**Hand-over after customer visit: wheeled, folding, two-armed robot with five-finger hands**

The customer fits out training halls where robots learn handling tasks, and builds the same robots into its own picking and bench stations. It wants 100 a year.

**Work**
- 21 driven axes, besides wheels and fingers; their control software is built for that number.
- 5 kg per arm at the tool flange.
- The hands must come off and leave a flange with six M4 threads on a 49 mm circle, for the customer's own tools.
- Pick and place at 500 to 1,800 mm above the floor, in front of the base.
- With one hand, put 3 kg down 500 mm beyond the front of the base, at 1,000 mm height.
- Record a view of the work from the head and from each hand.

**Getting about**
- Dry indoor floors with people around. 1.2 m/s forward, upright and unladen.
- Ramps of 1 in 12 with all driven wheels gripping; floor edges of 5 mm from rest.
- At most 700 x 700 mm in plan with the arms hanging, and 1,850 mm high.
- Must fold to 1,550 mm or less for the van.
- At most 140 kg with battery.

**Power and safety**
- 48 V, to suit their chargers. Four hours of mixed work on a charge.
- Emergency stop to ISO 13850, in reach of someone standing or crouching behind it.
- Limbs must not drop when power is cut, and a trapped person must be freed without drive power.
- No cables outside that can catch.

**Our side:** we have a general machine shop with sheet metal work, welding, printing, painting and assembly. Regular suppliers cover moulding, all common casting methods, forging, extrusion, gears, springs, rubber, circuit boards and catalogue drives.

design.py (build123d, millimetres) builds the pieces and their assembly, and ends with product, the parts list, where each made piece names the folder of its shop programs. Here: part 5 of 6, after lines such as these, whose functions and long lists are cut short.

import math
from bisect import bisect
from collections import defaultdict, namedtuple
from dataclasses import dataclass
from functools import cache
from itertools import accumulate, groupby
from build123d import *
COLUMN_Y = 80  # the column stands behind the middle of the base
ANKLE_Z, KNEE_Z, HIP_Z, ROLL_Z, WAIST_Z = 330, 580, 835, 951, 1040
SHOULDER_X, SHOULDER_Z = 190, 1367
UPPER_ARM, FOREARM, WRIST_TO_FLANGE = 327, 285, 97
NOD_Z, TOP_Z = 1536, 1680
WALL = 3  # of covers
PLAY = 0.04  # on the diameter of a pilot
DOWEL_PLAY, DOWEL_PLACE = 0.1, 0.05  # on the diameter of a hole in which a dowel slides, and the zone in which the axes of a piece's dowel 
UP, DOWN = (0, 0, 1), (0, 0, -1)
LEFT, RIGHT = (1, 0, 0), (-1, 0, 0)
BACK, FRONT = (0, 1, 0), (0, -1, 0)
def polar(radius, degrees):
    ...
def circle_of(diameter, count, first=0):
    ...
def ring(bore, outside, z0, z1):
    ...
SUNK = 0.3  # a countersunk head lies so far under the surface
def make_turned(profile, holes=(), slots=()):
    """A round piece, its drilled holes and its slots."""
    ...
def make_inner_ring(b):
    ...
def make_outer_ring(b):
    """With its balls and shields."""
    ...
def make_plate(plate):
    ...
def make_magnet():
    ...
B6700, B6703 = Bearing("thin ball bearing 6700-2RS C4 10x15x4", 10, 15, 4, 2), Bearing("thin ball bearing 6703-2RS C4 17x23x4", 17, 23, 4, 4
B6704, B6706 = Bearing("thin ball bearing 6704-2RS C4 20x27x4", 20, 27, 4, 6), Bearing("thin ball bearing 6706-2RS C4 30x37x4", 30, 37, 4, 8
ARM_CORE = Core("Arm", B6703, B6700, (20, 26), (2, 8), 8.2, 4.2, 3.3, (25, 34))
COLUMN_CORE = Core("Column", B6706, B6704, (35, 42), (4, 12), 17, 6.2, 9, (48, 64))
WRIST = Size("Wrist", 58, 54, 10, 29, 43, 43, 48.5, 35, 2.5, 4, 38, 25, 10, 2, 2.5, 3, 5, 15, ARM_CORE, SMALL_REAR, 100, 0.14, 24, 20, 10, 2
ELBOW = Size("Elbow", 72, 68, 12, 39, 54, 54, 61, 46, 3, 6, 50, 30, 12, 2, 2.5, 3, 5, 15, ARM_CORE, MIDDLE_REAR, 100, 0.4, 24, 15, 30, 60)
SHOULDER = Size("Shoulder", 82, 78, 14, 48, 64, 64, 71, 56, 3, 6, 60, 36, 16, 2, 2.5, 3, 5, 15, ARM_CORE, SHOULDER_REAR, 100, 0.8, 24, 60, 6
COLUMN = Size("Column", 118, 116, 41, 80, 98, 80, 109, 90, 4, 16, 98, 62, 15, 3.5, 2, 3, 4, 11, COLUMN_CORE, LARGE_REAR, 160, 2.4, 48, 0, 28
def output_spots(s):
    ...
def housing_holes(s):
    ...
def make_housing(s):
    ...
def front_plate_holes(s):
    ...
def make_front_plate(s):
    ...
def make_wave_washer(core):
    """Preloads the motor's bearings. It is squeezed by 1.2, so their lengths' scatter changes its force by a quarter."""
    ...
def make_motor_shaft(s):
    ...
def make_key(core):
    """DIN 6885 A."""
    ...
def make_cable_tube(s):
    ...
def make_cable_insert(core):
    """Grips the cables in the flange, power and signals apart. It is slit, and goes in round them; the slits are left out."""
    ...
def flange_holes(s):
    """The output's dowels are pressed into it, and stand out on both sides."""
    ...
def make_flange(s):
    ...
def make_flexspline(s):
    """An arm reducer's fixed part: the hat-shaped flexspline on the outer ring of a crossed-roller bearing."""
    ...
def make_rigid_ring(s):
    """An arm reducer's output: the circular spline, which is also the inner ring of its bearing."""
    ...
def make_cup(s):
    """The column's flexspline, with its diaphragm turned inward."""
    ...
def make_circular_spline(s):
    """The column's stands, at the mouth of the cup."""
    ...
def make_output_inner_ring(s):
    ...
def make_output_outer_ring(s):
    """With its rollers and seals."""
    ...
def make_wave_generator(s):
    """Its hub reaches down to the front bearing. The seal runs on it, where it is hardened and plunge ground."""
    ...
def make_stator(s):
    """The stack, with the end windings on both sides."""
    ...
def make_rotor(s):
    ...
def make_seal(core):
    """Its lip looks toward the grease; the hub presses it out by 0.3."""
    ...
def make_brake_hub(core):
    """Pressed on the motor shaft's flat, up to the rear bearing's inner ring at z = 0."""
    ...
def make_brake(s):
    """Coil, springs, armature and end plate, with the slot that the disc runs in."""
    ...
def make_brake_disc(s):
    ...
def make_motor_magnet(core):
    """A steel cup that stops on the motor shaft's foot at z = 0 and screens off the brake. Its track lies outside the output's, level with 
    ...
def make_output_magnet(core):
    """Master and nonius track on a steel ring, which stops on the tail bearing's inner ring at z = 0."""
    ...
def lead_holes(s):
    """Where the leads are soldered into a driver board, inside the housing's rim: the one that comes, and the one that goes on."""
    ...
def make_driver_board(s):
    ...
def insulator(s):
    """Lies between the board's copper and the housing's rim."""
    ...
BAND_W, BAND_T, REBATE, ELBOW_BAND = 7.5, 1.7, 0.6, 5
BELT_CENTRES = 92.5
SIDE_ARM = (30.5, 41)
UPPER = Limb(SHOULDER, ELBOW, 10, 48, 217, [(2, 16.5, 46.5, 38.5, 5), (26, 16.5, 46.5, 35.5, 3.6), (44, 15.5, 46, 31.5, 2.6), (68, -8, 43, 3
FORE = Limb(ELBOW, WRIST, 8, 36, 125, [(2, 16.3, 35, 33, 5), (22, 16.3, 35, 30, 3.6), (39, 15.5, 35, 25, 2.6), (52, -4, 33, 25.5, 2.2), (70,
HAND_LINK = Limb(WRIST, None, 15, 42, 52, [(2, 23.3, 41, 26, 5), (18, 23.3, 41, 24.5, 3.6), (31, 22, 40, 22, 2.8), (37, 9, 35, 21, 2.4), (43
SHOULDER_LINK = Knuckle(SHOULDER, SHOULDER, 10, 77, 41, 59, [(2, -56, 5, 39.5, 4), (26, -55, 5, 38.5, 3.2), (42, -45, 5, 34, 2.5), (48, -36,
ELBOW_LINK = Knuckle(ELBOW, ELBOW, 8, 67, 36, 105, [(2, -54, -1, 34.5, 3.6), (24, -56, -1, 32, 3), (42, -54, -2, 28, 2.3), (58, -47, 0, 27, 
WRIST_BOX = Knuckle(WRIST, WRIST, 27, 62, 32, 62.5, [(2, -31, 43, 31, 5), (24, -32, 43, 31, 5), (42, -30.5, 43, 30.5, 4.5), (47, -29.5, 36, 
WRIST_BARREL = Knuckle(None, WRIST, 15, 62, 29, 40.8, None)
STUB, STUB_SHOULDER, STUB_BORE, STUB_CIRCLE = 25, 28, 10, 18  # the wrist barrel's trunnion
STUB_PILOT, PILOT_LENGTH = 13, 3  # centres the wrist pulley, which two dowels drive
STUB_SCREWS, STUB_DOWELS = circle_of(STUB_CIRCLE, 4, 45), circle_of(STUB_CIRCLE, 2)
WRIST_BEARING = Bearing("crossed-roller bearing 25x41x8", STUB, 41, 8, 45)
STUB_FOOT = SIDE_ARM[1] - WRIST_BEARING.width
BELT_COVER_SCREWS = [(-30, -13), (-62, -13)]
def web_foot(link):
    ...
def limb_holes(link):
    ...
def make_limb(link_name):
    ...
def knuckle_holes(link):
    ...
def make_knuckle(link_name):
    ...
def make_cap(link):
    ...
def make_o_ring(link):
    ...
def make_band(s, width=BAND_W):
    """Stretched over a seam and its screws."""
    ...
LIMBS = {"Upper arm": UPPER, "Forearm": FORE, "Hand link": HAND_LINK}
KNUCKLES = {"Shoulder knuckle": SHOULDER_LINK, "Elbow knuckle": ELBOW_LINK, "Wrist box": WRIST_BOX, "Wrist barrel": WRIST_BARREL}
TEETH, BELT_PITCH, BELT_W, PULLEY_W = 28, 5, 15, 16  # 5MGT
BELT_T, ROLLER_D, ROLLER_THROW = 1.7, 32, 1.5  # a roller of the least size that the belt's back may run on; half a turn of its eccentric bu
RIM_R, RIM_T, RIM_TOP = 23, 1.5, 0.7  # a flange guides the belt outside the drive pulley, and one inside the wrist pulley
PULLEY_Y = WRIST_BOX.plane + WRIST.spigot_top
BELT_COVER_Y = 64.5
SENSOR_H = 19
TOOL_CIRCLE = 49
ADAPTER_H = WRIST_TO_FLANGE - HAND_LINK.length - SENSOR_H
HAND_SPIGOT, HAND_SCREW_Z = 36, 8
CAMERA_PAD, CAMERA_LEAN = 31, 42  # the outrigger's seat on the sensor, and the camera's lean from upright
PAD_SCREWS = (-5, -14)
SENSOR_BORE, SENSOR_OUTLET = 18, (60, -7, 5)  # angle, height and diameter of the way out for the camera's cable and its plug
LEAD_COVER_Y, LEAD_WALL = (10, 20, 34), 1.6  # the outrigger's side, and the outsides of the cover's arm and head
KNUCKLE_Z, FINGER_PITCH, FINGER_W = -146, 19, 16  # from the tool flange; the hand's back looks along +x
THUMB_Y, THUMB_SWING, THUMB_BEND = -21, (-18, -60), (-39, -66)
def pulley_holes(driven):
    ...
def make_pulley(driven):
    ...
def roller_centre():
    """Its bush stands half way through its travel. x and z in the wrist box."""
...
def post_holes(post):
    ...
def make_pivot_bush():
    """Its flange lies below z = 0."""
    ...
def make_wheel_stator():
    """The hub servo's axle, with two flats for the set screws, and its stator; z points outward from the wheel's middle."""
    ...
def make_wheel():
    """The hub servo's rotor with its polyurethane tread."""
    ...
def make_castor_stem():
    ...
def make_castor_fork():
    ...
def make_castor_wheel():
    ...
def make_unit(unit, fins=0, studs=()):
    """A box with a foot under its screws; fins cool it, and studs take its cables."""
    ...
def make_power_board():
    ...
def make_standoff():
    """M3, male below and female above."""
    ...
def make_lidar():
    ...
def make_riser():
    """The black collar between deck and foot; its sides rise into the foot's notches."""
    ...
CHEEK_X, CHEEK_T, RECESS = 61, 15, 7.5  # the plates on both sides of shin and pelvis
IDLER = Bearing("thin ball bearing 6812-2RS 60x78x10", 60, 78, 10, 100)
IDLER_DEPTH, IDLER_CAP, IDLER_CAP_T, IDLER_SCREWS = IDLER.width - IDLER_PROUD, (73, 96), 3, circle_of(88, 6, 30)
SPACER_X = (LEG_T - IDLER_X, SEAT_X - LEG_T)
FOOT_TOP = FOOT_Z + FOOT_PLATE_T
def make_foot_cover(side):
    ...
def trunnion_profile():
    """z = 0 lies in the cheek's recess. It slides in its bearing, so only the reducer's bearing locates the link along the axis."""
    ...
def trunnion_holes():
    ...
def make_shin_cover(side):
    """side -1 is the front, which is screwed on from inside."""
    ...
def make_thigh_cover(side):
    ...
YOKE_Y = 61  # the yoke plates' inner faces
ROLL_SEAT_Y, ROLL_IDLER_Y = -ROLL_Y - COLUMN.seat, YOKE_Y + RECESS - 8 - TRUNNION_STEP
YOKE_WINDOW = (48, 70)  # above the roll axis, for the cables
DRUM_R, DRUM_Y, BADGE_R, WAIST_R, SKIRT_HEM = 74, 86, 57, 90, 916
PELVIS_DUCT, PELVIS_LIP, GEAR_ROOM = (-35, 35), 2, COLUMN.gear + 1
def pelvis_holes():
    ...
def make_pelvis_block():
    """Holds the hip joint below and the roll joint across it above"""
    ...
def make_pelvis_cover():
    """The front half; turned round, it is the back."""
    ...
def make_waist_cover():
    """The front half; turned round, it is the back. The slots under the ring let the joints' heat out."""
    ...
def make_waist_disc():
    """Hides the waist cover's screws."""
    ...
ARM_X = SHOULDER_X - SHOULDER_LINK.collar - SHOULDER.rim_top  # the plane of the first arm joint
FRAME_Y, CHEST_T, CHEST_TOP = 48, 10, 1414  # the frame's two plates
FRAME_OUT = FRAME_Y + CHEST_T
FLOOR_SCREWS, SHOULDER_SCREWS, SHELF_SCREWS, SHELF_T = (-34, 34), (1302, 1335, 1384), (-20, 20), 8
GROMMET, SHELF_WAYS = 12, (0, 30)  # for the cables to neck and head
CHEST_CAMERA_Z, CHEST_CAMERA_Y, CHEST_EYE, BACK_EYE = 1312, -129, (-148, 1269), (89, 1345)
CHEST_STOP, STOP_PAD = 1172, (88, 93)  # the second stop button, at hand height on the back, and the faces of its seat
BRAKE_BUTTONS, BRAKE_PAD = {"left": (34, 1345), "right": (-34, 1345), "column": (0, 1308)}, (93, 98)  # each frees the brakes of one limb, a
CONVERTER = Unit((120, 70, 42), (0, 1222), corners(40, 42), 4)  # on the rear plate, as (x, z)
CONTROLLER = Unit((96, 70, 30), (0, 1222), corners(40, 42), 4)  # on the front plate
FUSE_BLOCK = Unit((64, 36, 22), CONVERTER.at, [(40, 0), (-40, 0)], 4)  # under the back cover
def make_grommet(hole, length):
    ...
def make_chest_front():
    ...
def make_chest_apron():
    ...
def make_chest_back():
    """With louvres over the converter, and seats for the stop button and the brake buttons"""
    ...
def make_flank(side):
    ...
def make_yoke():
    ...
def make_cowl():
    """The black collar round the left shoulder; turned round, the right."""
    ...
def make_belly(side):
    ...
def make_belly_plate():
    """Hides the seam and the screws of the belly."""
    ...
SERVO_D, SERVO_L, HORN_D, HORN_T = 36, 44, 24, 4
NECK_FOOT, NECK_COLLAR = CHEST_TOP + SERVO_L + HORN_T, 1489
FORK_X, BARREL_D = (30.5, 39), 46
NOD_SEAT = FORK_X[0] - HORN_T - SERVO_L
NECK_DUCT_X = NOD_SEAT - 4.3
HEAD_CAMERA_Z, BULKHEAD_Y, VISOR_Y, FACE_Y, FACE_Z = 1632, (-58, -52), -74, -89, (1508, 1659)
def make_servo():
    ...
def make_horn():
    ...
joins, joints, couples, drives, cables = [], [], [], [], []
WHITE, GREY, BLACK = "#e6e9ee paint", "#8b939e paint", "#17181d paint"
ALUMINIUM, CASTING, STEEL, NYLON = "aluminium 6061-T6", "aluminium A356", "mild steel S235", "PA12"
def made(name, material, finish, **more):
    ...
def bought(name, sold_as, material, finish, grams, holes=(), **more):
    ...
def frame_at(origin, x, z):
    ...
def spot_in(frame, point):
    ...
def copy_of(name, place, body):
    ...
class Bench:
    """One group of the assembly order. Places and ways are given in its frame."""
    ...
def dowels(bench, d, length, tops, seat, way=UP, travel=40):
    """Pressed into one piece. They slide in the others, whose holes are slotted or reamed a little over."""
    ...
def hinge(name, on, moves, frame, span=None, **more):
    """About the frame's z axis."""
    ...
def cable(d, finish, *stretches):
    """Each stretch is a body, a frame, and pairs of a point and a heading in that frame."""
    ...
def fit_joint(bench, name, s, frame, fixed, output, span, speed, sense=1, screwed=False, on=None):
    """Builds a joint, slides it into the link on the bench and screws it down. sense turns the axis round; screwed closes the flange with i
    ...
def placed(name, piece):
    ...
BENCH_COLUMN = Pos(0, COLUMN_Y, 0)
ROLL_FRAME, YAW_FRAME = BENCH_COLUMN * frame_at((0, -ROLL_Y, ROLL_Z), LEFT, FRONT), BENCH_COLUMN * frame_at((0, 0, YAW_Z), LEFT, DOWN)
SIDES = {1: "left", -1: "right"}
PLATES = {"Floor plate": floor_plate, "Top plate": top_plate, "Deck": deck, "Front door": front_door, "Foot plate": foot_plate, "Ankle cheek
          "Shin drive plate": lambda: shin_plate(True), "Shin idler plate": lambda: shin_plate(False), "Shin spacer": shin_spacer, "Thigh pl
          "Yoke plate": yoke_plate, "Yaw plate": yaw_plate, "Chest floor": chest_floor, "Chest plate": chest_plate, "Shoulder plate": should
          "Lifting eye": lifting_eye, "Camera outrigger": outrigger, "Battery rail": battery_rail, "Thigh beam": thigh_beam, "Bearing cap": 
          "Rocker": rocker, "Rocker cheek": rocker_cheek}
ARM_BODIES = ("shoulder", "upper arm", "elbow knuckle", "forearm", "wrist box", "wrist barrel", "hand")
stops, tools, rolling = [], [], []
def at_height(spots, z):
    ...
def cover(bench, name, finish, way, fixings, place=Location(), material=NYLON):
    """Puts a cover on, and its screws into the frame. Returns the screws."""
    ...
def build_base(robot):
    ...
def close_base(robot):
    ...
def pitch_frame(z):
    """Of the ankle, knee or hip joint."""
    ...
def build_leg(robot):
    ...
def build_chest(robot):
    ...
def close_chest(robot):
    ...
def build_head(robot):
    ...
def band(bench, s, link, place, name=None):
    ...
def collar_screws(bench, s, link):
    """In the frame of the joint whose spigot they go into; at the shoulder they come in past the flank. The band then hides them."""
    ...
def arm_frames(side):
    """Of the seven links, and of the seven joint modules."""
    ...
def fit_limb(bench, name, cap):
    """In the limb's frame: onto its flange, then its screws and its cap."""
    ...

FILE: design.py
def build_arm(robot, side, word):
    links, modules = arm_frames(side)
    shoulder, upper, elbow, fore, box, barrel, hand = (f"{word} {part}" for part in ARM_BODIES)
    arm, plugs = Bench(f"{word} arm", shoulder, links[0]), arm_plugs(side, word)
    plug_in = lambda k, way: fit_plug(arm.on(frame=links[k]), plugs[k], way)
    knuckle = arm.put(made("Shoulder knuckle", CASTING, WHITE))
    plug_in(0, LEFT)
    fit_joint(arm, f"{word} shoulder lift", SHOULDER, modules[1], shoulder, upper, (-15, 195), 180, sense=side)
    tube = fit_limb(arm.on(upper, links[1]), "Upper arm", "Shoulder cap")
    plug_in(1, [(150, 0, 0)])
    fit_joint(arm, f"{word} upper arm roll", ELBOW, modules[2], upper, elbow, (-178, 178), 225, sense=side, screwed=True)
    band(arm.on(upper, modules[2]), ELBOW, tube, Pos(0, 0, -BAND_W - 0.2))
    casting = arm.on(elbow, links[2]).put(made("Elbow knuckle", CASTING, WHITE), way=RIGHT)
    collar_screws(arm.on(elbow, modules[2]), ELBOW, casting)
    plug_in(2, [(-52, 0, 0), (0, 100, 0)])
    fit_joint(arm, f"{word} elbow", ELBOW, modules[3], elbow, fore, (-135, 135), 225, sense=-side)
    band(arm.on(elbow, modules[3]), ELBOW, casting, Pos(0, 0, -ELBOW_BAND), "Elbow ring")
    tube = fit_limb(arm.on(fore, links[3]), "Forearm", "Elbow cap")
    plug_in(3, [(24, -17, 0), (100, 0, 0)])
    fit_joint(arm, f"{word} forearm roll", WRIST, modules[4], fore, box, (-178, 178), 225, sense=side, screwed=True)
    band(arm.on(fore, modules[4]), WRIST, tube, Pos(0, 0, -BAND_W - 0.2))
    wrist = arm.on(box, links[4])
    casting = wrist.put(made("Wrist box", CASTING, WHITE), way=RIGHT)
    collar_screws(arm.on(box, modules[4]), WRIST, casting)
    plug_in(4, [(-36, 0, 0), (0, 100, 0)])

    pulley_body, eye = f"{word} wrist pulley", links[4] * frame_at((-BELT_CENTRES, 0, 0), LEFT, BACK)
    motor = fit_joint(arm, pulley_body, WRIST, modules[5], box, pulley_body, (-91, 91), None, sense=-side)  # it goes as far as the wrist bend, and no stop ends it
    inner, outer = arm.on(frame=eye).put_bearing(WRIST_BEARING, barrel, box, Pos(0, 0, STUB_FOOT), UP)
    stub = arm.on(barrel, links[5]).put(made("Wrist barrel", CASTING, WHITE), way=RIGHT)
    dowels(arm.on(barrel, eye), 3, 10, [(x, y, PULLEY_Y + 2.5) for y, x in STUB_DOWELS], stub)
    driven = arm.on(barrel, eye).put(made("Wrist pulley", ALUMINIUM, "aluminium"), Pos(0, 0, PULLEY_Y))
    arm.on(barrel, eye).screws("M3x12", at_height(STUB_SCREWS, PULLEY_Y + 3))
    grommet = bought("Wrist grommet", f"push-in cable grommet for a {STUB_BORE} mm hole", "rubber EPDM", "black rubber", 0.4)
    joins.append([arm.on(barrel, eye).put(grommet, Pos(0, 0, PULLEY_Y + 3) * Rot(180, 0, 0)), driven, "press"])
    belt = arm.on(box, modules[5]).put(bought("Wrist belt", "toothed belt 350-5MGT-15", "rubber CR", "black rubber", 20), Pos(0, 0, WRIST.spigot_top + RIM_TOP + 0.1))
    driver = arm.on(pulley_body, modules[5]).put(made("Drive pulley", ALUMINIUM, "aluminium"), Pos(0, 0, WRIST.spigot_top))
    arm.on(pulley_body, modules[5]).screws("M2.5x40", at_height(output_spots(WRIST), WRIST.spigot_top + PULLEY_W + RIM_T - SUNK), kind="Countersunk screw", travel=60)
    (x, z), roller, tensioner = roller_centre(), f"{word} belt roller", f"belt tension roller {ROLLER_D} on needles, with eccentric bush for M6"
    stand = arm.on(box, links[4] * frame_at((x, SIDE_ARM[1], z), LEFT, BACK))
    stand.put_unit([(bought("Roller bush", tensioner, "steel C45", "steel", 42), box), (bought("Belt roller", tensioner, "bearing steel 100Cr6", "steel", 52), roller)], travel=40)
    stand.screws("M6x25", [(-ROLLER_THROW, 0, ROLLER_H - ROLLER_WELL)], kind="Countersunk screw")
    hinge(roller, box, roller, stand.frame * Pos(0, 0, ROLLER_H / 2))
    cover(wrist, "Belt cover", WHITE, BACK, [((x, SIDE_ARM[1], z), BACK) for x, z in BELT_COVER_SCREWS])
    joins.extend([[outer, casting, "glue"], [inner, stub, "press"]])
    hinge(f"{word} wrist bend", box, barrel, eye * Pos(0, 0, STUB_FOOT + 4) * Rot(90 + 90 * side, 0, 0), (-90, 90))
    couples.append({"follows": pulley_body, "drive": f"{word} wrist bend", "between": [driver, driven], "belt": belt})
    drives.append({"joint": f"{word} wrist bend", "by": motor, "rated": WRIST.rated, "peak": WRIST.peak, "speed": 225, "brake": True})
    fit_joint(arm, f"{word} wrist tilt", WRIST, modules[6], barrel, hand, (-90, 15), 225, sense=side)  # outward, the side arm is in the way
    link = fit_limb(arm.on(hand, links[6]), "Hand link", "Wrist cap")

    tool = arm.on(hand, sensor_frame(side))
    tool.put(bought("Force sensor", "six-axis force sensor 200 N 7 N m, hollow, 24 V, CAN, with tool flange 6 x M4 on 49", ALUMINIUM, "aluminium", 150, sensor_holes()), way=DOWN)
    collar_screws(arm.on(hand, tool.frame * Pos(0, 0, -WRIST.rim_top)), WRIST, link)
    plug_in(6, LEFT)
    adapter = tool.put(made("Hand adapter", ALUMINIUM, "aluminium"), Pos(0, 0, -SENSOR_H - ADAPTER_H), DOWN)
    tool.screws("M4x16", at_height(circle_of(TOOL_CIRCLE, 6, 30), -SENSOR_H - 10), DOWN)
    band(tool, WRIST, adapter, Pos(0, 0, -SENSOR_H - BAND_W))
    build_hand(tool.on(frame=tool.frame * Pos(0, 0, -SENSOR_H - ADAPTER_H)), side, word)
    tool.put(made("Camera outrigger", ALUMINIUM, "#9a9dab paint"), frame_at((0, 10, 0), LEFT, FRONT), LEFT)
    tool.screws("M3x20", [(CAMERA_PAD + 13, 0, z) for z in PAD_SCREWS], LEFT)
    eye, camera = tool.on(frame=tool.frame * camera_frame().location), "short-range depth camera 42 x 42 x 23, 87 x 58 degrees, 2 W, GMSL2 and power over one MMCX socket"
    eye.put_unit([(bought("Wrist camera", camera, ALUMINIUM, "aluminium", 55, wrist_camera_holes()), hand), (bought("Wrist camera face", camera, "glass", "black plastic", 5), hand)], way=LEFT, travel=60)
    eye.screws("M3x8", [(x, 0, -15.5) for x in (-10, 10)], DOWN, "Button screw")
    tool.on(frame=camera_socket(side)).put(coaxial_plug(), way=DOWN, travel=6)
    tool.put(made("Lead cover", NYLON, "#9a9dab paint"), way=BACK, travel=60)
    tool.screws("M3x16", [(x, LEAD_COVER_Y[1], z) for x, z in lead_cover_screws()], BACK, "Button screw")
    tools.append({"on": adapter, "at": spot_in(tool.frame, (0, 0, -SENSOR_H - ADAPTER_H)), "payload_kg": 5})
    robot.put_group(arm, (side, 0, 0), 250)
    collar_screws(robot.on(shoulder, modules[0]), SHOULDER, knuckle)


def sensor_frame(side):
    """At the top of the force sensor; x looks outward."""
    return BENCH_COLUMN * frame_at((side * SHOULDER_X, 0, SHOULDER_Z - UPPER_ARM - FOREARM - HAND_LINK.length), (side, 0, 0), UP)


def build_hand(bench, side, word):
    sold_as, hand = "five-finger robot hand with six servo motors, 24 V 2 A, CAN, whose finger drives lock without power and can be released by hand", bench.body
    part = lambda name, finish, grams, place, body, holes=(): copy_of(bought(name, sold_as, ALUMINIUM, finish, grams, holes), bench.frame * place, body)
    dark = "#2a2e2b rubber"
    palm_copy = part(f"Palm {word}", dark, 250, Location(), hand)
    parts = [palm_copy, part("Hand wrist", "aluminium", 90, Location(), hand, hand_holes()), part("Hand back", WHITE, 60, Location(), hand)]

    def finger(name, on, frame, span, by):
        hinge(name, on, name, bench.frame * frame, span)
        drives.append({"joint": name, "by": by, "rated": 0.8, "peak": 1.2, "speed": 200, "brake": True})  # it locks by itself

    for k, name in enumerate(("index finger", "middle finger", "ring finger", "little finger")):
        knuckle = Pos(0, side * (k - 1.5) * FINGER_PITCH, KNUCKLE_Z)
        parts += [part("Finger root", "#8a8d99 paint", 14, knuckle, f"{word} {name}"), part("Finger tip", dark, 9, knuckle, f"{word} {name}")]
        finger(f"{word} {name}", hand, knuckle * Rot(-90, 0, 0), (-10, 70), [palm_copy, parts[-2]])
    swing, bend = (Pos(x, side * THUMB_Y, z) for x, z in (THUMB_SWING, THUMB_BEND))
    parts += [part("Thumb base", dark, 20, swing, f"{word} thumb swing"), part("Thumb", dark, 28, bend, f"{word} thumb bend")]
    finger(f"{word} thumb swing", hand, swing * Rot(90 - 90 * side, 0, 0), (0, 70), [palm_copy, parts[-2]])
    finger(f"{word} thumb bend", f"{word} thumb swing", bend * Rot(90, 0, 0), (-20, 20), parts[-2:])
    bench.step(parts, DOWN, 60)
    for x, y in circle_of(2, 3):
        bench.screws("M3x16", [(x * (WRIST.rim / 2 - SUNK), y * (WRIST.rim / 2 - SUNK), HAND_SCREW_Z)], (x, y, 0), "Countersunk screw", 60)


# ---------------------------------------------------------------- cables; none is shown
# Through a joint the leads are gripped only in the flange's insert and behind the board, and twist over the whole open tube between.
# Those that a board taps are soldered to it, go through its tube with their crimped contacts, and are clicked into the keyed plug of the next link beyond it. The last two wrist joints share a plug.
# A wrist camera's coaxial lead comes in three finished lengths, parted at shoulder and elbow, whose MMCX plugs pass every tube and slot beside the other leads.
# The column's plugs, ties, braided sleeves, and the leads of motor and brake from the board's notch to their holes are left off
PLUS, POWER, DATA, VIDEO, SAFETY = "red rubber", "black rubber", "grey rubber", "blue rubber", "yellow rubber"
WORLD = Location()
Lead = namedtuple("Lead", "d finish held loose tapped pin", defaults=[None])  # its place in a flange's insert, in the loom elsewhere, and at a plug
ARM_LEADS = {"plus": Lead(2, PLUS, (1.05, 2), (-2.65, 0), True, (-5.3, 0)), "minus": Lead(2, POWER, (-1.05, 2), (-0.6, 0), True, (-2, 0)),  # 1.5 mm2 in ETFE
             "CAN": Lead(1.8, DATA, (0.72, -2.45), (1.35, 0), True, (1.6, 1)), "camera": Lead(1.4, VIDEO, (-0.92, -2.45), (3, 0), False, (6, 0)),
             "release": Lead(1, SAFETY, (0, 3.4), (-1.6, -1.15), True, (1.6, -1.2))}  # 0.25 mm2
COLUMN_LEADS = {"plus": Lead(3, PLUS, (1.55, 5.4), (-3.5, 1.5), True), "minus": Lead(3, POWER, (-1.55, 5.4), (-3.5, -1.5), True),  # 2.5 mm2
                "CAN": Lead(2, DATA, (1.6, -1.4), (3.2, 1.7), True), "Ethernet": Lead(4.5, VIDEO, (-2.2, -4), (0, 0), False), "stop": Lead(3.5, SAFETY, (2.2, -5.3), (3.9, -1.2), False),
                "release": Lead(1.4, SAFETY, (0, 7.6), (-5.5, 0), True), "feed": Lead(1.4, PLUS, (0, 3.2), (5.1, 1.1), False)}  # 0.5 mm2: from the brake button down, and up to all three
Plug = namedtuple("Plug", "body frame coaxial")  # the loom runs along its frame's z, and is wide along x; with coaxial, the camera's lead parts there too
PLUG_SHIFT = -2.4  # the camera's lead passes beside a plug


def beside(lead, body, frame, across, *marks):
    """One lead of a loom whose width lies along across; without that, in the cable tube of the joint in that frame."""
    def shift(way):
        return Vector(across) * lead.loose[0] + Vector(way).normalized().cross(Vector(across)) * lead.loose[1] if across else Vector(*lead.held)

    return body, frame, *[(Vector(point) + shift(way), way) for point, way in marks]


def at_plug(lead, plug):
    """A lead's way in and out, with None between them if it parts there."""
    ends = [(plug.body, plug.frame, ((*lead.pin, z), UP)) for z in (0, COAXIAL_PLUG[1] if plug.coaxial and not lead.tapped else LOOM_PLUG[2])]
    return [ends[0], *[None] * (lead.tapped or plug.coaxial), ends[1]]


def lengths(lead, *stretches):
    """One cable from each plug to the next."""
    for is_length, part in groupby(stretches, bool):
        if is_length:
            cable(lead.d, lead.finish, *part)


def on_board(board, name, onward, beyond):
    """A lead's end in its hole, lying toward the point beyond."""
    body, frame, s = board
    hole = Vector(*lead_holes(s)[name][onward], s.board_foot - 2.5)
    way = (Vector(spot_in(frame.inverse(), beyond)) - hole).normalized() + Vector(DOWN) * 0.3
    return body, frame, (hole, way if onward else -way)


def loom(name, lead, source, runs, boards, sink=()):
    """Each run leads to the next board, and its last stretch is the turn toward that board's holes. Without a source, the lead begins at the first board."""
    runs = [[part for stretch in run for part in (at_plug(lead, stretch) if isinstance(stretch, Plug) else [beside(lead, *stretch)])] for run in runs]
    if not lead.tapped:
        return lengths(lead, source, *(stretch for run in runs for stretch in run[:-1]), *sink)
    for k, run in list(enumerate(runs))[not source:]:
        first, last = spot_in(run[0][1], run[0][2][0]), spot_in(run[-1][1], run[-1][-1][0])
        lengths(lead, on_board(boards[k - 1], name, True, first) if k else source, *run, *[on_board(board, name, False, last) for board in boards[k:k + 1]])


def behind_button(limb_name, way, dx=0):
    x, z = BRAKE_BUTTONS[limb_name]
    return (x + dx, BRAKE_PAD[1] - PANEL_PARTS["Brake button"].depth, z), way


def through_joint(s, frame, fixed, output, start, way=UP):
    """From start behind the board out through the insert, or back."""
    order = 1 if way == UP else -1
    return [(fixed, frame, None, ((0, 0, s.board_foot - start), way)), (output, frame, None, *[((0, 0, z), way) for z in (s.tube_top, s.insert_top + 0.5)][::order])][::order]


def on_power_board(name, way=UP, dx=0):
    """Above one of its plugs."""
    x, y = POWER_PLUGS[name]
    return (POWER_BOARD.at[0] + x + dx, POWER_BOARD.at[1] + y, FLOOR_TOP + STANDOFF_H + 14), way


def behind_panel(name, way=BACK, dx=0, k=0):
    part = PANEL_PARTS[name]
    return (part.xs[k] + dx, BASE_Y - part.depth, PANEL_Z), way


def wire_base():
    def lay(d, finish, *marks):
        cable(d, finish, ("base", WORLD, *marks))

    plug, (x, y, z) = on_power_board, BATTERY_PLUG
    for finish, k in ((PLUS, -1), (POWER, 1)):
        lay(6, finish, ((x, y, z + 3.6 * k), LEFT), ((x + 20, y, z + 6 + 3.6 * k), (1, 0, 0.6)), ((118, y + 22, z + 22 + 3.6 * k), BACK), ((118, 66, z + 22 + 3.6 * k), BACK), ((96, 99 + 3.6 * k, 84), (-1, 0.3, 0.1)),
            ((62, 108 + 3.6 * k, 84), (-1, 0.3, -0.2)), plug("battery", DOWN, 3.6 * k))
    stud = lambda unit, pole, way: ((unit.at[0] + CONTACTOR_POLES[pole][0][0], unit.at[1], FLOOR_TOP + unit.size[2] + 8), way)
    for unit, pole, dx in zip(CONTACTORS, (0, 1), (-3.6, 3.6)):
        lay(6, PLUS, plug("contactor", UP, dx), ((unit.at[0] + 3 * dx, 200, 124), BACK), stud(unit, pole, DOWN))
    lay(6, PLUS, stud(CONTACTORS[0], 1, LEFT), stud(CONTACTORS[1], 0, LEFT))
    relay = lambda x, z: ((SAFETY_RELAY.at[0] + x, SAFETY_RELAY.at[1] + SAFETY_RELAY.size[1] / 2, z), BACK)  # its terminals
    lay(4, POWER, relay(-3, 96), ((84, 150, 96), (-1, 0.8, 0)), plug("relay", DOWN))
    for unit, z in zip(CONTACTORS, (88, 80)):
        lay(4, SAFETY, relay(3, z), ((unit.at[0] + 10, 186, z), (-0.4, 1, -0.2)), ((unit.at[0], unit.at[1] - unit.size[1] / 2, 70), BACK))
    lay(4, SAFETY, relay(-3, 120), ((40, 150, 140), (-1, 0.8, 0)), behind_panel("Stop button", dx=4))
    lay(3, SAFETY, relay(3, 120), ((116, 190, 132), BACK), behind_panel("Reset button"))
    lay(3, DATA, relay(-3, 108), ((100, 114, 108), RIGHT), ((40, 116, 108), RIGHT), ((0, 135, 78), RIGHT))
    socket_ = lambda x: ((x, COMPUTER.at[1] + COMPUTER.size[1] / 2, 72), BACK)  # at the computer's back
    lay(4, DATA, socket_(-98), ((-112, 244, 86), (-1, 0, 0.9)), ((-128, 228, 112), (-0.5, -0.5, 1)), behind_panel("Data socket"))
    lay(2.8, VIDEO, socket_(-84), ((-84, 244, 90), UP), ((-100, 222, 146), (-1, -0.3, 0.3)), ((-140, 232, 146), (-1, 0.5, 0)), behind_panel("Antenna"))
    lay(2.8, VIDEO, socket_(-30), ((-30, 244, 90), UP), ((-10, 236, 152), LEFT), ((140, 236, 152), (1, 0.1, -0.1)), behind_panel("Antenna", k=1))
    lay(4, POWER, plug("computer"), ((18, 176, 78), (-0.3, 1, 0.2)), ((0, 195, 72), RIGHT))
    lay(3, POWER, plug("switch"), ((-5, 200, 112), (-1, 0.5, 0.2)), behind_panel("Power button"))
    lay(3, POWER, plug("release"), ((-5, 190, 120), (-1, 0.3, 0.2)), ((-80, 215, 125), (-1, 0.8, 0)), behind_panel("Release button", dx=3))
    lay(3, POWER, behind_panel("Release button", FRONT, -3), ((-116, 170, 118), FRONT), ((-116, 60, 84), FRONT), ((-116, -40, 76), FRONT), ((-134, -80, 76), FRONT))
    lay(6, POWER, plug("charge"), ((58, 170, 134), (0, 1, 0.2)), behind_panel("Charge socket"))
    lay(6, POWER, plug("wheels"), ((40, 100, 100), RIGHT), ((-96, 98, 112), RIGHT), ((-120, 74, 120), FRONT), ((-120, -20, 120), FRONT), ((-134, -80, 120), FRONT))
    lay(5, POWER, plug("chopper"), ((112, 120, 72), (0.2, -1, 0.3)), ((116, 60, 102), FRONT), ((116, -30, 102), FRONT), ((134, -80, 102), FRONT))
    lay(3, DATA, ((-100, 120, 60), FRONT), ((-116, 84, 100), (0, -1, 0.6)), ((-116, -20, 108), FRONT), ((-146, -80, 108), FRONT))
    lay(3, DATA, ((-100, 120, 46), FRONT), ((-124, 84, 44), (-0.45, -0.9, 0)), ((TILT_SENSOR.at[0], TILT_SENSOR.at[1] + TILT_SENSOR.size[1] / 2, 38), FRONT))
    axle = CASTOR_X - ROCKER_T / 2 - 2, WHEEL_D / 2
    cable(4, POWER, ("base", WORLD, ((-130, -80, 96), BACK), ((-124, -45, 92), BACK)), ("right rocker", WORLD, ((-axle[0], 0, axle[1]), RIGHT)))
    cable(4, POWER, ("base", WORLD, ((-130, -80, 146), BACK), ((-122, -50, 152), BACK), ((-122, 66, 152), BACK), ((-98, 91, 152), LEFT), ((99, 91, 152), LEFT), ((122, 66, 152), FRONT), ((124, 0, 150), FRONT),
                     ((128, -30, 112), DOWN)), ("left rocker", WORLD, ((axle[0], 0, axle[1]), LEFT)))
    lay(3, POWER, plug("lidar"), ((118, 80, 130), FRONT), ((118, -200, 130), FRONT), ((40, -240, 145), RIGHT), ((3, LIDAR_Y, FRAME_TOP), UP))
    lay(4, DATA, ((-70, 120, 80), FRONT), ((-100, 98, 135), (-1, -0.5, 0.3)), ((-116, 60, 140), FRONT), ((-116, -200, 140), FRONT), ((-40, -240, 145), LEFT), ((-3, LIDAR_Y, FRAME_TOP), UP))
    lay(3, DATA, ((-85, 120, 70), FRONT), ((-115, 72, 130), FRONT), ((-115, -200, 130), FRONT), ((-30, -232, BASE_CAMERA_Z), LEFT), ((0, 2 * SKIRT_T - BASE_Y + CAMERA_SPACER + 14, BASE_CAMERA_Z), FRONT))
    x, z = BUMPER_LEAD
    lay(3, SAFETY, *[((-x, y - BASE_Y, z), BACK) for y in (0, 4)], ((-x, -260, 36), UP), ((-116, -225, 84), BACK), ((-130, -156, 84), BACK))


def wire_column():
    """The loom passes every joint on its axis."""
    gap, cheek, yoke = 4 + SPACER_X[0], CHEEK_X + CHEEK_T + 11, (YOKE_Y + CHEEK_T + DRUM_Y - WALL) / 2  # behind a pitch joint's board, in the thigh cover, and in the waist cover
    (x, y), roll_gap, window = (TRUNK_HOLE[0], TRUNK_HOLE[1] - COLUMN_Y), ROLL_IDLER_Y - IDLER_DEPTH - PELVIS_LIP - 3.8, ROLL_Z + YOKE_WINDOW[1] - 7
    on = lambda body, across, *marks: (body, BENCH_COLUMN, across, *marks)
    runs = [[on("base", BACK, ((x + 30, y, 135), RIGHT), ((x, y, TOP_PLATE_Z - 2), UP), ((x, y, FOOT_TOP + 2), UP), ((x + 3, 0, ANKLE_Z - 26), UP)),
             on("shin", BACK, ((gap - 19, 0, ANKLE_Z), LEFT)), on("shin", BACK, ((gap, 0, ANKLE_Z + 19), UP))],
            [on("shin", BACK, ((gap, 0, ANKLE_Z + 24), UP), ((gap, 0, KNEE_Z - 40), UP)), on("shin", BACK, ((gap, 0, KNEE_Z - 18), UP))],
            [on("shin", BACK, ((gap, 0, KNEE_Z - 13), UP), ((gap + 15, 0, KNEE_Z + 2), LEFT)), through_joint(COLUMN, pitch_frame(KNEE_Z), "shin", "thigh", 0)[1],
             on("thigh", BACK, ((cheek, 0, KNEE_Z + 26), UP), ((cheek, 0, HIP_Z - 26), UP)), through_joint(COLUMN, pitch_frame(HIP_Z), "pelvis", "thigh", 0, DOWN)[0],
             on("pelvis", BACK, ((gap + 15, -1.5, HIP_Z - 1.5), RIGHT), ((gap, 7, HIP_Z + 10), (0, 1, 1))), on("pelvis", BACK, ((gap, 12, HIP_Z + 16), (0, 1, 1)))],
            [on("pelvis", BACK, ((gap, 16, HIP_Z + 22), (0, 1, 1)), ((gap + 1, PELVIS_DUCT[1], HIP_Z + 46), (0.1, 0.15, 1))), on("pelvis", LEFT, ((-33, roll_gap, ROLL_Z - 38), (0.6, 0, 1))),
             on("pelvis", LEFT, ((-24, roll_gap, ROLL_Z - 26), (0.8, 0, 1)))],
            [on("pelvis", LEFT, ((-15, roll_gap, ROLL_Z - 18), (0.8, 0, 1))),
             on("waist", LEFT, ((0, yoke - 19, ROLL_Z), BACK), ((0, yoke, ROLL_Z + 19), UP), ((0, yoke, window - 17), UP), ((0, yoke - 17, window), FRONT), ((0, 21, window), FRONT)),
             *through_joint(COLUMN, YAW_FRAME, "chest", "waist", 0, DOWN), ("chest", YAW_FRAME, None, ((0, 0, COLUMN.board_foot - 10), DOWN))]]
    boards = [(body, frame, COLUMN) for body, frame in (("shin", pitch_frame(ANKLE_Z)), ("shin", pitch_frame(KNEE_Z)), ("pelvis", pitch_frame(HIP_Z)), ("pelvis", ROLL_FRAME), ("chest", YAW_FRAME))]
    computer = lambda x: [((x, COMPUTER.at[1] - COMPUTER.size[1] / 2, 72), FRONT), ((x, 100, 104), (0, 0.1, 1))]
    sources = {"plus": [on_power_board("column", UP, -2.5)], "minus": [on_power_board("column", UP, 2.5)], "CAN": computer(-22), "Ethernet": computer(-32),
               "stop": [behind_panel("Stop button", FRONT, -4), ((-10, 140, 132), (-0.3, -1, 0))], "feed": [on_power_board("brakes"), ((8, 122, 116), (-0.7, -0.5, 0.6))]}
    past_converter = lambda x: [((x, -12, 1172), UP), ((x, -12, 1284), UP), behind_button("column", BACK, x)]
    sinks = {"Ethernet": [((0, -FRAME_OUT + 4, 1162), FRONT), ((0, -FRAME_OUT - 18, CONTROLLER.at[1] - CONTROLLER.size[1] / 2), UP)], "stop": [((0, STOP_PAD[1] - PANEL_PARTS["Stop button"].depth, CHEST_STOP), BACK)],
             "feed": past_converter(-3)}
    for name, lead in COLUMN_LEADS.items():
        loom(name, lead, ("base", WORLD, *sources[name]) if name in sources else None, runs, boards, [("chest", BENCH_COLUMN, *sinks.get(name, []))])
    rise = past_converter(3)
    lengths(COLUMN_LEADS["release"], on_board(boards[-1], "release", True, spot_in(BENCH_COLUMN, rise[0][0])), ("chest", BENCH_COLUMN, *rise))
    for side, word in SIDES.items():
        lengths(COLUMN_LEADS["feed"], ("chest", BENCH_COLUMN, behind_button("column", FRONT, -3), ((side * 15, FRAME_Y + 4, 1326), (side, 0, 1.2)), behind_button(word, BACK, -side * 3)))
    for name, side in (("plus", 1), ("minus", -1)):
        terminal = (side * 16, FRAME_Y - 22, CHEST_TOPS - CONVERTER.size[1])
        cable(3, COLUMN_LEADS[name].finish, on_board(boards[-1], name, True, spot_in(BENCH_COLUMN, terminal)), ("chest", BENCH_COLUMN, (terminal, UP)))


CHEST_TOPS, CONTROLLER_Y = CONVERTER.at[1] + CONVERTER.size[1] / 2, -FRAME_OUT - 18  # the upper ends of converter and controller, and the controller's sockets


def from_fuse(x):
    return ((x, FRAME_OUT + FUSE_BLOCK.size[2] / 2, FUSE_BLOCK.at[1] + FUSE_BLOCK.size[1] / 2), UP), ((x, FRAME_Y + CHEST_T / 2, 1298), (0, -1, 0.6))


def from_controller(x, z=1300):
    return ((x, CONTROLLER_Y, CHEST_TOPS), UP), ((0.8 * x, -FRAME_Y - CHEST_T / 2, z), (0, 1, 0.6))

def wire_chest():
    def lay(d, finish, *marks):
        cable(d, finish, ("chest", BENCH_COLUMN, *marks))

    supply = FRAME_Y - 22  # the converter's terminals
    for finish, side in ((PLUS, 1), (POWER, -1)):
        lay(4.5, finish, ((side * 3, supply, CHEST_TOPS), UP), ((side * 3, 48, 1286), BACK), (from_fuse(side * 3)[0][0], DOWN))
    lay(3, POWER, *from_fuse(12), ((0, -FRAME_Y - CHEST_T / 2, 1288), FRONT), ((0, CONTROLLER_Y + 6, CHEST_TOPS), DOWN))
    lay(4, DATA, ((22, CONTROLLER_Y - 5, CHEST_TOPS), UP), ((26, -110, 1280), FRONT), ((30, CHEST_CAMERA_Y - 8, CHEST_CAMERA_Z - 12.5), UP))
    lay(3, DATA, ((-8, CONTROLLER_Y - 5, CHEST_TOPS), UP), ((-4, -100, 1273), FRONT), ((0, CHEST_EYE[0] + 14, CHEST_EYE[1]), FRONT))
    lay(3, DATA, *from_controller(8, 1310), ((0, BACK_EYE[0] - 14, BACK_EYE[1]), BACK))
    lay(3.5, DATA, *from_controller(14, 1320), ((0, SHELF_WAYS[1], CHEST_TOP - SHELF_T - 2), UP), ((0, SHELF_WAYS[1], CHEST_TOP + 2), UP), ((0, SERVO_D / 2, CHEST_TOP + 15), FRONT))  # 24 V and CAN, as to the pitch servo
    for d, finish, y, x, end in ((3.5, DATA, 1.9, -12, [("neck", BENCH_COLUMN, ((NOD_SEAT, 1.9, NOD_Z - 2), (1, 0, 1)))]),
                                 (3.6, VIDEO, -1.8, -20, [("neck", BENCH_COLUMN, ((NECK_DUCT_X, -1, NOD_Z), UP), ((NECK_DUCT_X, 0, NOD_Z + BARREL_D / 2), UP)),
                                                          ("head", BENCH_COLUMN, ((-14, -8, 1585), UP), ((0, BULKHEAD_Y[0] + USB_GRIP[2], HEAD_CAMERA_Z), FRONT))])):
        cable(d, finish, ("chest", BENCH_COLUMN, *from_controller(x, 1320), ((0, y, CHEST_TOP - SHELF_T), UP)),
              ("neck", BENCH_COLUMN, ((0, y, NECK_COLLAR), UP), ((-14, y, NECK_COLLAR + 24), (-1, 0, 0.8)), ((NECK_DUCT_X + 0.5, y, NOD_Z - 13), UP)), *end)


ARM_WAYS = [  # in each link from the joint before it to the next board: x, y, and the heading's x and y; then, where a plug begins, whether the camera's lead parts there too
    [(45.3, -9, 0, -1, True), (36, -41.5, -0.5, -1), (34.4, -52, -0.2, -1), (27, -60, -1, 0), (20, -60, -1, 0)],
    [(14, 36, 1, 0), (44, 32, 1, -0.3), (70, 16, 1, -0.7), (105, 2, 1, 0, False), (140, 0, 1, 0)],
    [(84, -7, -1, -0.6), (60, -25.5, -1, -0.8, False), (24, -52, -1, 0), (19, -52, -1, 0)],
    [(11, 29.5, 1, 0), (28, 28.5, 1, -0.2), (40, 23.5, 1, -0.7, True), (61, 8.8, 1, -0.7)],
    [(43, -8.5, -1, -1, False), (18, -27, -1, 0)],
    [(46, 0, -1, 0), (30, -1.6, -1, 0), (23.2, -8.5, 0, -1), (23.2, -32, 0, -1), (16, -39, -1, 0), (14, -39, -1, 0)],
    [(11, 36.5, 1, 0), (22, 35.7, 1, -0.4), (35, 26.8, 1, -0.9), (39.8, 15.5, 0.1, -1), (43, 5, 1, -1.1), (54, 0, 1, 0), (62, 0, 1, 0, False), (WRIST_TO_FLANGE - 8, 0, 1, 0)]]


def arm_plugs(side, word):
    """The plug of each link that has one, by the number of the joint before it; -1 is the chest's."""
    links, _ = arm_frames(side)
    found = {k: Plug(f"{word} {ARM_BODIES[k]}", links[k] * frame_at((x, y, 0), UP, (u, v, 0)), *coaxial) for k, way in enumerate(ARM_WAYS) for x, y, u, v, *coaxial in way if coaxial}
    return {-1: Plug("chest", BENCH_COLUMN * frame_at((side * 37, 0, SHOULDER_Z - 48), BACK, UP), False), **found}


def fit_plug(bench, plug, way):
    """Mated outside its link, and pushed in on its leads."""
    here, to_plug = bench.on(plug.body), bench.frame.inverse() * plug.frame
    here.put(bought("Loom plug", "keyed plug and socket with crimped contacts 3 across: two of 30 A and three for signals", "PA6", "#e8c21a plastic", 4), to_plug * Pos(PLUG_SHIFT, 0, 0), way)
    if plug.coaxial:
        here.put(coaxial_plug(), to_plug * Pos(*ARM_LEADS["camera"].pin, 0), way)


def coaxial_plug():
    return bought("Coaxial plug", "MMCX plug and socket, 6 GHz", "brass C360", "brass", 1)


def camera_socket(side):
    """Where the wrist camera's plug begins; z runs into the camera."""
    return sensor_frame(side) * camera_frame().location * frame_at((-21 - COAXIAL_PLUG[1], -14, -4), UP, LEFT)


def wire_arm(side, word):
    links, modules = arm_frames(side)
    chain, sizes, plugs = ["chest", *(f"{word} {part}" for part in ARM_BODIES)], (SHOULDER, SHOULDER, ELBOW, ELBOW, WRIST, WRIST, WRIST), arm_plugs(side, word)
    planes = {1: SHOULDER_LINK.plane, 3: ELBOW_LINK.plane, 5: WRIST_BOX.plane, 6: WRIST_BARREL.plane}  # of the bend joints, whose boards the loom crosses
    runs = [[plugs[-1], ("chest", BENCH_COLUMN, BACK, ((side * (ARM_X + SHOULDER.board_foot - 14), 0, SHOULDER_Z - 14), (side, 0, 1.5)))]]
    for k, (s, way) in enumerate(zip(sizes, ARM_WAYS)):
        run = [(chain[k], links[k - 1], UP, ((9, planes[k] + s.board_foot - 4, 0), RIGHT))] if k in planes else []
        run += through_joint(s, modules[k], chain[k], f"{word} wrist pulley" if k == 5 else chain[k + 1], -5 if run else 3)
        if k == 5:  # over the belt, and in through the barrel's trunnion
            run.append((chain[k], links[4], UP, *[((x, BELT_COVER_Y - 3.2, 0), RIGHT) for x in (-12, 12 - BELT_CENTRES)]))
        runs.append([*run, *[plugs[k] if plug else (chain[k + 1], links[k], UP, ((x, y, 0), (u, v, 0))) for x, y, u, v, *plug in way]])
    sensor, (angle, z, _) = sensor_frame(side), SENSOR_OUTLET
    camera = [(chain[-1], sensor, *[((*polar(r, angle), z), (*polar(1, angle), 0)) for r in (SENSOR_BORE / 2 + 2, WRIST.rim / 2)], ((24, 28, -8.5), (0.9, -0.4, -0.2)), ((32, 19, -11), (0.6, -0.6, -0.53)),
               ((39, 14, -21), (0.45, -0.15, -0.87)), ((46, 14, -38.6), (0.48, 0, -0.92)), ((53.7, 14, -50.5), (0.62, 0, -0.79))), (chain[-1], camera_socket(side), ((0, 0, 0), UP))]
    sources = {"plus": from_fuse(side * 26), "minus": from_fuse(side * 22), "CAN": from_controller(side * 34), "camera": from_controller(side * 40, 1306),
               "release": [behind_button(word, FRONT, side * 3), ((side * 38, 30, 1312), (0, -1, -0.9))]}
    for name, lead in ARM_LEADS.items():
        way = runs if lead.tapped else [*runs[:-1], runs[-1][:-1]]  # the camera's leaves before the hand's plug
        loom(name, lead, ("chest", BENCH_COLUMN, *sources[name]), way, list(zip(chain, modules, sizes)), camera)


def placed_closely(holes, pilots=()):
    """The positions of a piece's dowel holes, and of the pilots (a point on the axis, diameter) that go in with them."""
    feature = lambda at, d: {"at": [round(v, 3) for v in at], "d": round(d, 2), "position": DOWEL_PLACE}
    return {"features": [feature(Vector(hole.at) + Vector(hole.along) * hole.depth / 2, hole.d) | {"size": "H7"} for hole in holes if hole.ream] + [feature(*pilot) for pilot in pilots]}


def tolerances():
    found = {"Pelvis block": placed_closely(pelvis_holes()), "Drive pulley": placed_closely(pulley_holes(False)),
             "Wrist pulley": placed_closely(pulley_holes(True), [((0, 0, SIDE_ARM[1] - PULLEY_Y - 1), STUB_PILOT - PLAY)])}
    for name in ("Ankle cheek", "Shin drive plate", "Thigh plate", "Yoke plate", "Yaw plate", "Chest floor", "Shoulder plate"):
        plate = PLATES[name]()
        found[name] = placed_closely(plate.holes, [((seat.x, seat.y, plate.thickness - seat.depth / 2), seat.d) for seat in plate.seats])
    for name, link in LIMBS.items():
        sockets = [((link.length + t.seat / 2, 0, 0), t.gear + PLAY) for t in [link.carries] if t]
        found[name] = placed_closely(limb_holes(link), [((0, web_foot(link) - 1, 0), link.driver.spigot), *sockets])
    for name, link in KNUCKLES.items():
        collar = (link.collar - 1, 0, 0), link.driver.spigot if link.driver else STUB_PILOT
        found[name] = placed_closely(knuckle_holes(link), [collar, ((0, link.plane + link.carries.seat + 1, 0), link.carries.gear + PLAY)])
    on_axis = lambda *pilots: [((0, 0, z), d) for z, d in pilots]
    for s in (WRIST, ELBOW, SHOULDER, COLUMN):
        found[f"{s.name} motor housing"] = placed_closely(housing_holes(s), on_axis((s.seat + 1, s.gear), (s.seat - 1, s.body), (s.plate_foot - 1, s.stator)))
        found[f"{s.name} front plate"] = placed_closely(front_plate_holes(s), on_axis((s.plate_foot + 1, s.gear), (s.plate_foot - 0.5, s.stator - PLAY)))
        found[f"{s.name} output flange"] = placed_closely(flange_holes(s), on_axis((s.rim_top + 1, s.spigot - PLAY), (0.2, s.output + PLAY if s.cup else s.wave + 2 - PLAY)))
    return found


def build_robot():
    robot = Bench("robot", "base")
    build_base(robot)
    build_leg(robot)
    build_chest(robot)
    for side, word in SIDES.items():
        build_arm(robot, side, word)
        wire_arm(side, word)
    close_chest(robot)
    build_head(robot)
    close_base(robot)
    wire_base()
    wire_column()
    wire_chest()
    return robot.steps


if __name__ == "__main__":
    order = build_robot()
    assembly = Compound(children=[
        *placed("Floor plate", make_plate(PLATES["Floor plate"]())),  # Floor plate
        *placed("Battery rail", make_plate(PLATES["Battery rail"]())),  # Battery rail
        *placed("Battery", make_battery()),  # Battery
        *placed("Computer", make_unit(COMPUTER, fins=12)),  # Computer
        *placed("Wheel driver", make_unit(WHEEL_DRIVER, fins=4)),  # Wheel driver
        *placed("Brake chopper", make_unit(CHOPPER, fins=4)),  # Brake chopper
        *placed("Safety relay", make_unit(SAFETY_RELAY)),  # Safety relay
        *placed("Tilt sensor", make_unit(TILT_SENSOR)),  # Tilt sensor
        *placed("Contactor", make_unit(CONTACTORS[0], studs=CONTACTOR_POLES)),  # Contactor
        *placed("Standoff", make_standoff()),  # Standoff
        *placed("Power board", make_power_board()),  # Power board
        *placed("Base post", make_turned(post_profile(BASE_POST), post_holes(BASE_POST))),  # Base post
        *placed("Rocker", make_plate(PLATES["Rocker"]())),  # Rocker
        *placed("Rocker cheek", make_plate(PLATES["Rocker cheek"]())),  # Rocker cheek
        *placed("Pivot bush", make_pivot_bush()),  # Pivot bush
        *placed("Wheel stator", make_wheel_stator()),  # Wheel stator
        *placed("Wheel", make_wheel()),  # Wheel
        *placed("Top plate", make_plate(PLATES["Top plate"]())),  # Top plate
        *placed("Trunk sleeve", make_grommet(TRUNK_SLEEVE, FOOT_TOP - TOP_PLATE_Z)),  # Trunk sleeve
        *placed("Riser post", make_turned(post_profile(RISER_POST), post_holes(RISER_POST))),  # Riser post
        *placed("Castor post", make_turned(post_profile(CASTOR_POST), post_holes(CASTOR_POST))),  # Castor post
        *placed("Bump stop", make_turned(post_profile(BUMP_STOP), post_holes(BUMP_STOP))),  # Bump stop
        *placed("Castor stem", make_castor_stem()),  # Castor stem
        *placed("Castor fork", make_castor_fork()),  # Castor fork
        *placed("Castor wheel", make_castor_wheel()),  # Castor wheel
        *placed("Lidar", make_lidar()),  # Lidar
        *placed("Deck spacer", make_turned(ring(4.3, 10, 0, DECK_Z - FRAME_TOP))),  # Deck spacer
        *placed("Deck", make_plate(PLATES["Deck"]())),  # Deck
        *placed("Riser", make_riser()),  # Riser
        *placed("Shin drive plate", make_plate(PLATES["Shin drive plate"]())),  # Shin drive plate
        *placed("Shin spacer", make_plate(PLATES["Shin spacer"]())),  # Shin spacer
        *placed("Shin idler plate", make_plate(PLATES["Shin idler plate"]())),  # Shin idler plate
        *placed("Column motor housing", make_housing(COLUMN)),  # Column motor housing
        *placed("Bearing 30x37x4 inner ring", make_inner_ring(B6706)),  # Bearing 30x37x4 inner ring
        *placed("Bearing 30x37x4 outer ring", make_outer_ring(B6706)),  # Bearing 30x37x4 outer ring
        *placed("Column stator", make_stator(COLUMN)),  # Column stator
        *placed("Column motor shaft", make_motor_shaft(COLUMN)),  # Column motor shaft
        *placed("Column key", make_key(COLUMN_CORE)),  # Column key
        *placed("Column rotor", make_rotor(COLUMN)),  # Column rotor
        *placed("Column front plate", make_front_plate(COLUMN)),  # Column front plate
        *placed("Column shaft seal", make_seal(COLUMN_CORE)),  # Column shaft seal
        *placed("Column wave washer", make_wave_washer(COLUMN_CORE)),  # Column wave washer
        *placed("Column brake hub", make_brake_hub(COLUMN_CORE)),  # Column brake hub
        *placed("Column brake", make_brake(COLUMN)),  # Column brake
        *placed("Column brake disc", make_brake_disc(COLUMN)),  # Column brake disc
        *placed("Column wave generator", make_wave_generator(COLUMN)),  # Column wave generator
        *placed("Column flexspline", make_cup(COLUMN)),  # Column flexspline
        *placed("Column rigid ring", make_circular_spline(COLUMN)),  # Column rigid ring
        *placed("Output bearing inner ring", make_output_inner_ring(COLUMN)),  # Output bearing inner ring
        *placed("Output bearing outer ring", make_output_outer_ring(COLUMN)),  # Output bearing outer ring
        *placed("Column cable tube", make_cable_tube(COLUMN)),  # Column cable tube
        *placed("Bearing 20x27x4 inner ring", make_inner_ring(B6704)),  # Bearing 20x27x4 inner ring
        *placed("Bearing 20x27x4 outer ring", make_outer_ring(B6704)),  # Bearing 20x27x4 outer ring
        *placed("Column output flange", make_flange(COLUMN)),  # Column output flange
        *placed("Column cable insert", make_cable_insert(COLUMN_CORE)),  # Column cable insert
        *placed("Column motor encoder disc", make_motor_magnet(COLUMN_CORE)),  # Column motor encoder disc
        *placed("Column output encoder ring", make_output_magnet(COLUMN_CORE)),  # Column output encoder ring
        *placed("Column board insulator", make_plate(insulator(COLUMN))),  # Column board insulator
        *placed("Column driver board", make_driver_board(COLUMN)),  # Column driver board
        *placed("Shin front cover", make_shin_cover(-1)),  # Shin front cover
        *placed("Shin back cover", make_shin_cover(1)),  # Shin back cover
        *placed("Bearing 60x78x10 inner ring", make_inner_ring(IDLER)),  # Bearing 60x78x10 inner ring
        *placed("Bearing 60x78x10 outer ring", make_outer_ring(IDLER)),  # Bearing 60x78x10 outer ring
        *placed("Bearing cap", make_plate(PLATES["Bearing cap"]())),  # Bearing cap
        *placed("Trunnion", make_turned(trunnion_profile(), trunnion_holes())),  # Trunnion
        *placed("Ankle cheek", make_plate(PLATES["Ankle cheek"]())),  # Ankle cheek
        *placed("Foot plate", make_plate(PLATES["Foot plate"]())),  # Foot plate
        *placed("Foot cover left", make_foot_cover(1)),  # Foot cover left
        *placed("Foot cover right", make_foot_cover(-1)),  # Foot cover right
        *placed("Pelvis block", make_pelvis_block()),  # Pelvis block
        *placed("Pelvis cover", make_pelvis_cover()),  # Pelvis cover
        *placed("Thigh plate", make_plate(PLATES["Thigh plate"]())),  # Thigh plate
        *placed("Thigh beam", make_plate(PLATES["Thigh beam"]())),  # Thigh beam
        *placed("Thigh cover left", make_thigh_cover(1)),  # Thigh cover left
        *placed("Thigh cover right", make_thigh_cover(-1)),  # Thigh cover right
        *placed("Yoke plate", make_plate(PLATES["Yoke plate"]())),  # Yoke plate
        *placed("Chest floor", make_plate(PLATES["Chest floor"]())),  # Chest floor
        *placed("Chest plate", make_plate(PLATES["Chest plate"]())),  # Chest plate
        *placed("Converter", make_unit(CONVERTER, fins=12)),  # Converter
        *placed("Fuse block", make_unit(FUSE_BLOCK)),  # Fuse block
        *placed("Arm controller", make_unit(CONTROLLER, fins=10)),  # Arm controller
        *placed("Shoulder plate", make_plate(PLATES["Shoulder plate"]())),  # Shoulder plate
        *placed("Neck shelf", make_plate(PLATES["Neck shelf"]())),  # Neck shelf
        *placed("Neck grommet", make_grommet(GROMMET, SHELF_T)),  # Neck grommet
        *placed("Neck servo", make_servo()),  # Neck servo
        *placed("Neck servo output", make_horn()),  # Neck servo output
        *placed("Lifting eye", make_plate(PLATES["Lifting eye"]())),  # Lifting eye
        *placed("Yaw plate", make_plate(PLATES["Yaw plate"]())),  # Yaw plate
        *placed("Shoulder motor housing", make_housing(SHOULDER)),  # Shoulder motor housing
        *placed("Bearing 17x23x4 inner ring", make_inner_ring(B6703)),  # Bearing 17x23x4 inner ring
        *placed("Bearing 17x23x4 outer ring", make_outer_ring(B6703)),  # Bearing 17x23x4 outer ring
        *placed("Shoulder stator", make_stator(SHOULDER)),  # Shoulder stator
        *placed("Shoulder motor shaft", make_motor_shaft(SHOULDER)),  # Shoulder motor shaft
        *placed("Arm key", make_key(ARM_CORE)),  # Arm key
        *placed("Shoulder rotor", make_rotor(SHOULDER)),  # Shoulder rotor
        *placed("Shoulder front plate", make_front_plate(SHOULDER)),  # Shoulder front plate
        *placed("Arm shaft seal", make_seal(ARM_CORE)),  # Arm shaft seal
        *placed("Arm wave washer", make_wave_washer(ARM_CORE)),  # Arm wave washer
        *placed("Arm brake hub", make_brake_hub(ARM_CORE)),  # Arm brake hub
        *placed("Shoulder brake", make_brake(SHOULDER)),  # Shoulder brake
        *placed("Shoulder brake disc", make_brake_disc(SHOULDER)),  # Shoulder brake disc
        *placed("Shoulder wave generator", make_wave_generator(SHOULDER)),  # Shoulder wave generator
        *placed("Shoulder flexspline", make_flexspline(SHOULDER)),  # Shoulder flexspline
        *placed("Shoulder rigid ring", make_rigid_ring(SHOULDER)),  # Shoulder rigid ring
        *placed("Shoulder cable tube", make_cable_tube(SHOULDER)),  # Shoulder cable tube
        *placed("Bearing 10x15x4 inner ring", make_inner_ring(B6700)),  # Bearing 10x15x4 inner ring
        *placed("Bearing 10x15x4 outer ring", make_outer_ring(B6700)),  # Bearing 10x15x4 outer ring
        *placed("Shoulder output flange", make_flange(SHOULDER)),  # Shoulder output flange
        *placed("Arm cable insert", make_cable_insert(ARM_CORE)),  # Arm cable insert
        *placed("Arm motor encoder disc", make_motor_magnet(ARM_CORE)),  # Arm motor encoder disc
        *placed("Arm output encoder ring", make_output_magnet(ARM_CORE)),  # Arm output encoder ring
        *placed("Shoulder board insulator", make_plate(insulator(SHOULDER))),  # Shoulder board insulator
        *placed("Shoulder driver board", make_driver_board(SHOULDER)),  # Shoulder driver board
        *placed("Shoulder cowl", make_cowl()),  # Shoulder cowl
        *placed("Waist cover", make_waist_cover()),  # Waist cover
        *placed("Waist disc", make_waist_disc()),  # Waist disc
        *placed("Magnet", make_magnet()),  # Magnet
        *placed("Belly left", make_belly(1)),  # Belly left
        *placed("Belly right", make_belly(-1)),  # Belly right
        *placed("Belly plate", make_belly_plate()),  # Belly plate
        *placed("Flank left", make_flank(1)),  # Flank left
        *placed("Flank right", make_flank(-1)),  # Flank right
        *placed("Shoulder knuckle", make_knuckle("Shoulder knuckle")),  # Shoulder knuckle
        *placed("Upper arm", make_limb("Upper arm")),  # Upper arm
        *placed("Shoulder cap", make_cap(UPPER)),  # Shoulder cap
        *placed("Shoulder cap O-ring", make_o_ring(UPPER)),  # Shoulder cap O-ring
        *placed("Elbow motor housing", make_housing(ELBOW)),  # Elbow motor housing
        *placed("Elbow stator", make_stator(ELBOW)),  # Elbow stator
        *placed("Elbow motor shaft", make_motor_shaft(ELBOW)),  # Elbow motor shaft
        *placed("Elbow rotor", make_rotor(ELBOW)),  # Elbow rotor
        *placed("Elbow front plate", make_front_plate(ELBOW)),  # Elbow front plate
        *placed("Arm brake", make_brake(ELBOW)),  # Arm brake
        *placed("Arm brake disc", make_brake_disc(ELBOW)),  # Arm brake disc
        *placed("Elbow wave generator", make_wave_generator(ELBOW)),  # Elbow wave generator
        *placed("Elbow flexspline", make_flexspline(ELBOW)),  # Elbow flexspline
        *placed("Elbow rigid ring", make_rigid_ring(ELBOW)),  # Elbow rigid ring
        *placed("Elbow cable tube", make_cable_tube(ELBOW)),  # Elbow cable tube
        *placed("Elbow output flange", make_flange(ELBOW)),  # Elbow output flange
        *placed("Arm board insulator", make_plate(insulator(ELBOW))),  # Arm board insulator
        *placed("Arm driver board", make_driver_board(ELBOW)),  # Arm driver board
        *placed("Elbow band", make_band(ELBOW)),  # Elbow band
        *placed("Elbow knuckle", make_knuckle("Elbow knuckle")),  # Elbow knuckle
        *placed("Elbow ring", make_band(ELBOW, ELBOW_BAND)),  # Elbow ring
        *placed("Forearm", make_limb("Forearm")),  # Forearm
        *placed("Elbow cap", make_cap(FORE)),  # Elbow cap
        *placed("Elbow cap O-ring", make_o_ring(FORE)),  # Elbow cap O-ring
        *placed("Wrist motor housing", make_housing(WRIST)),  # Wrist motor housing
        *placed("Wrist stator", make_stator(WRIST)),  # Wrist stator
        *placed("Wrist motor shaft", make_motor_shaft(WRIST)),  # Wrist motor shaft
        *placed("Wrist rotor", make_rotor(WRIST)),  # Wrist rotor
        *placed("Wrist front plate", make_front_plate(WRIST)),  # Wrist front plate
        *placed("Wrist brake", make_brake(WRIST)),  # Wrist brake
        *placed("Wrist brake disc", make_brake_disc(WRIST)),  # Wrist brake disc
        *placed("Wrist wave generator", make_wave_generator(WRIST)),  # Wrist wave generator
        *placed("Wrist flexspline", make_flexspline(WRIST)),  # Wrist flexspline
        *placed("Wrist rigid ring", make_rigid_ring(WRIST)),  # Wrist rigid ring
        *placed("Wrist cable tube", make_cable_tube(WRIST)),  # Wrist cable tube
        *placed("Wrist output flange", make_flange(WRIST)),  # Wrist output flange
        *placed("Wrist board insulator", make_plate(insulator(WRIST))),  # Wrist board insulator
        *placed("Wrist driver board", make_driver_board(WRIST)),  # Wrist driver board
        *placed("Wrist band", make_band(WRIST)),  # Wrist band
        *placed("Wrist box", make_knuckle("Wrist box")),  # Wrist box
        *placed("Bearing 25x41x8 inner ring", make_inner_ring(WRIST_BEARING)),  # Bearing 25x41x8 inner ring
        *placed("Bearing 25x41x8 outer ring", make_outer_ring(WRIST_BEARING)),  # Bearing 25x41x8 outer ring
        *placed("Wrist barrel", make_knuckle("Wrist barrel")),  # Wrist barrel
        *placed("Wrist pulley", make_pulley(True)),  # Wrist pulley
        *placed("Wrist grommet", make_grommet(STUB_BORE, 6)),  # Wrist grommet
        *placed("Wrist belt", make_belt()),  # Wrist belt
        *placed("Drive pulley", make_pulley(False)),  # Drive pulley
        *placed("Roller bush", make_roller_bush()),  # Roller bush
        *placed("Belt roller", make_roller()),  # Belt roller
        *placed("Belt cover", make_belt_cover()),  # Belt cover
        *placed("Hand link", make_limb("Hand link")),  # Hand link
        *placed("Wrist cap", make_cap(HAND_LINK)),  # Wrist cap
        *placed("Wrist cap O-ring", make_o_ring(HAND_LINK)),  # Wrist cap O-ring
        *placed("Force sensor", make_force_sensor()),  # Force sensor
        *placed("Hand adapter", make_turned(adapter_profile(), adapter_holes())),  # Hand adapter
        *placed("Palm left", make_palm(1)),  # Palm left
        *placed("Hand wrist", make_hand_wrist()),  # Hand wrist
        *placed("Hand back", make_hand_back()),  # Hand back
        *placed("Finger root", make_finger_root()),  # Finger root
        *placed("Finger tip", make_finger_tip()),  # Finger tip
        *placed("Thumb base", make_thumb_base()),  # Thumb base
        *placed("Thumb", make_thumb()),  # Thumb
        *placed("Camera outrigger", make_plate(PLATES["Camera outrigger"]())),  # Camera outrigger
        *placed("Wrist camera", make_wrist_camera()),  # Wrist camera
        *placed("Wrist camera face", make_wrist_camera_face()),  # Wrist camera face
        *placed("Lead cover", make_lead_cover()),  # Lead cover
        *placed("Shoulder band", make_band(SHOULDER)),  # Shoulder band
        *placed("Palm right", make_palm(-1)),  # Palm right
        *placed("Chest front", make_chest_front()),  # Chest front
        *placed("Depth camera", make_depth_camera()),  # Depth camera
        *placed("Wide camera", make_wide_camera()),  # Wide camera
        *placed("Chest back", make_chest_back()),  # Chest back
        *placed("Chest apron", make_chest_apron()),  # Chest apron
        *placed("Yoke", make_yoke()),  # Yoke
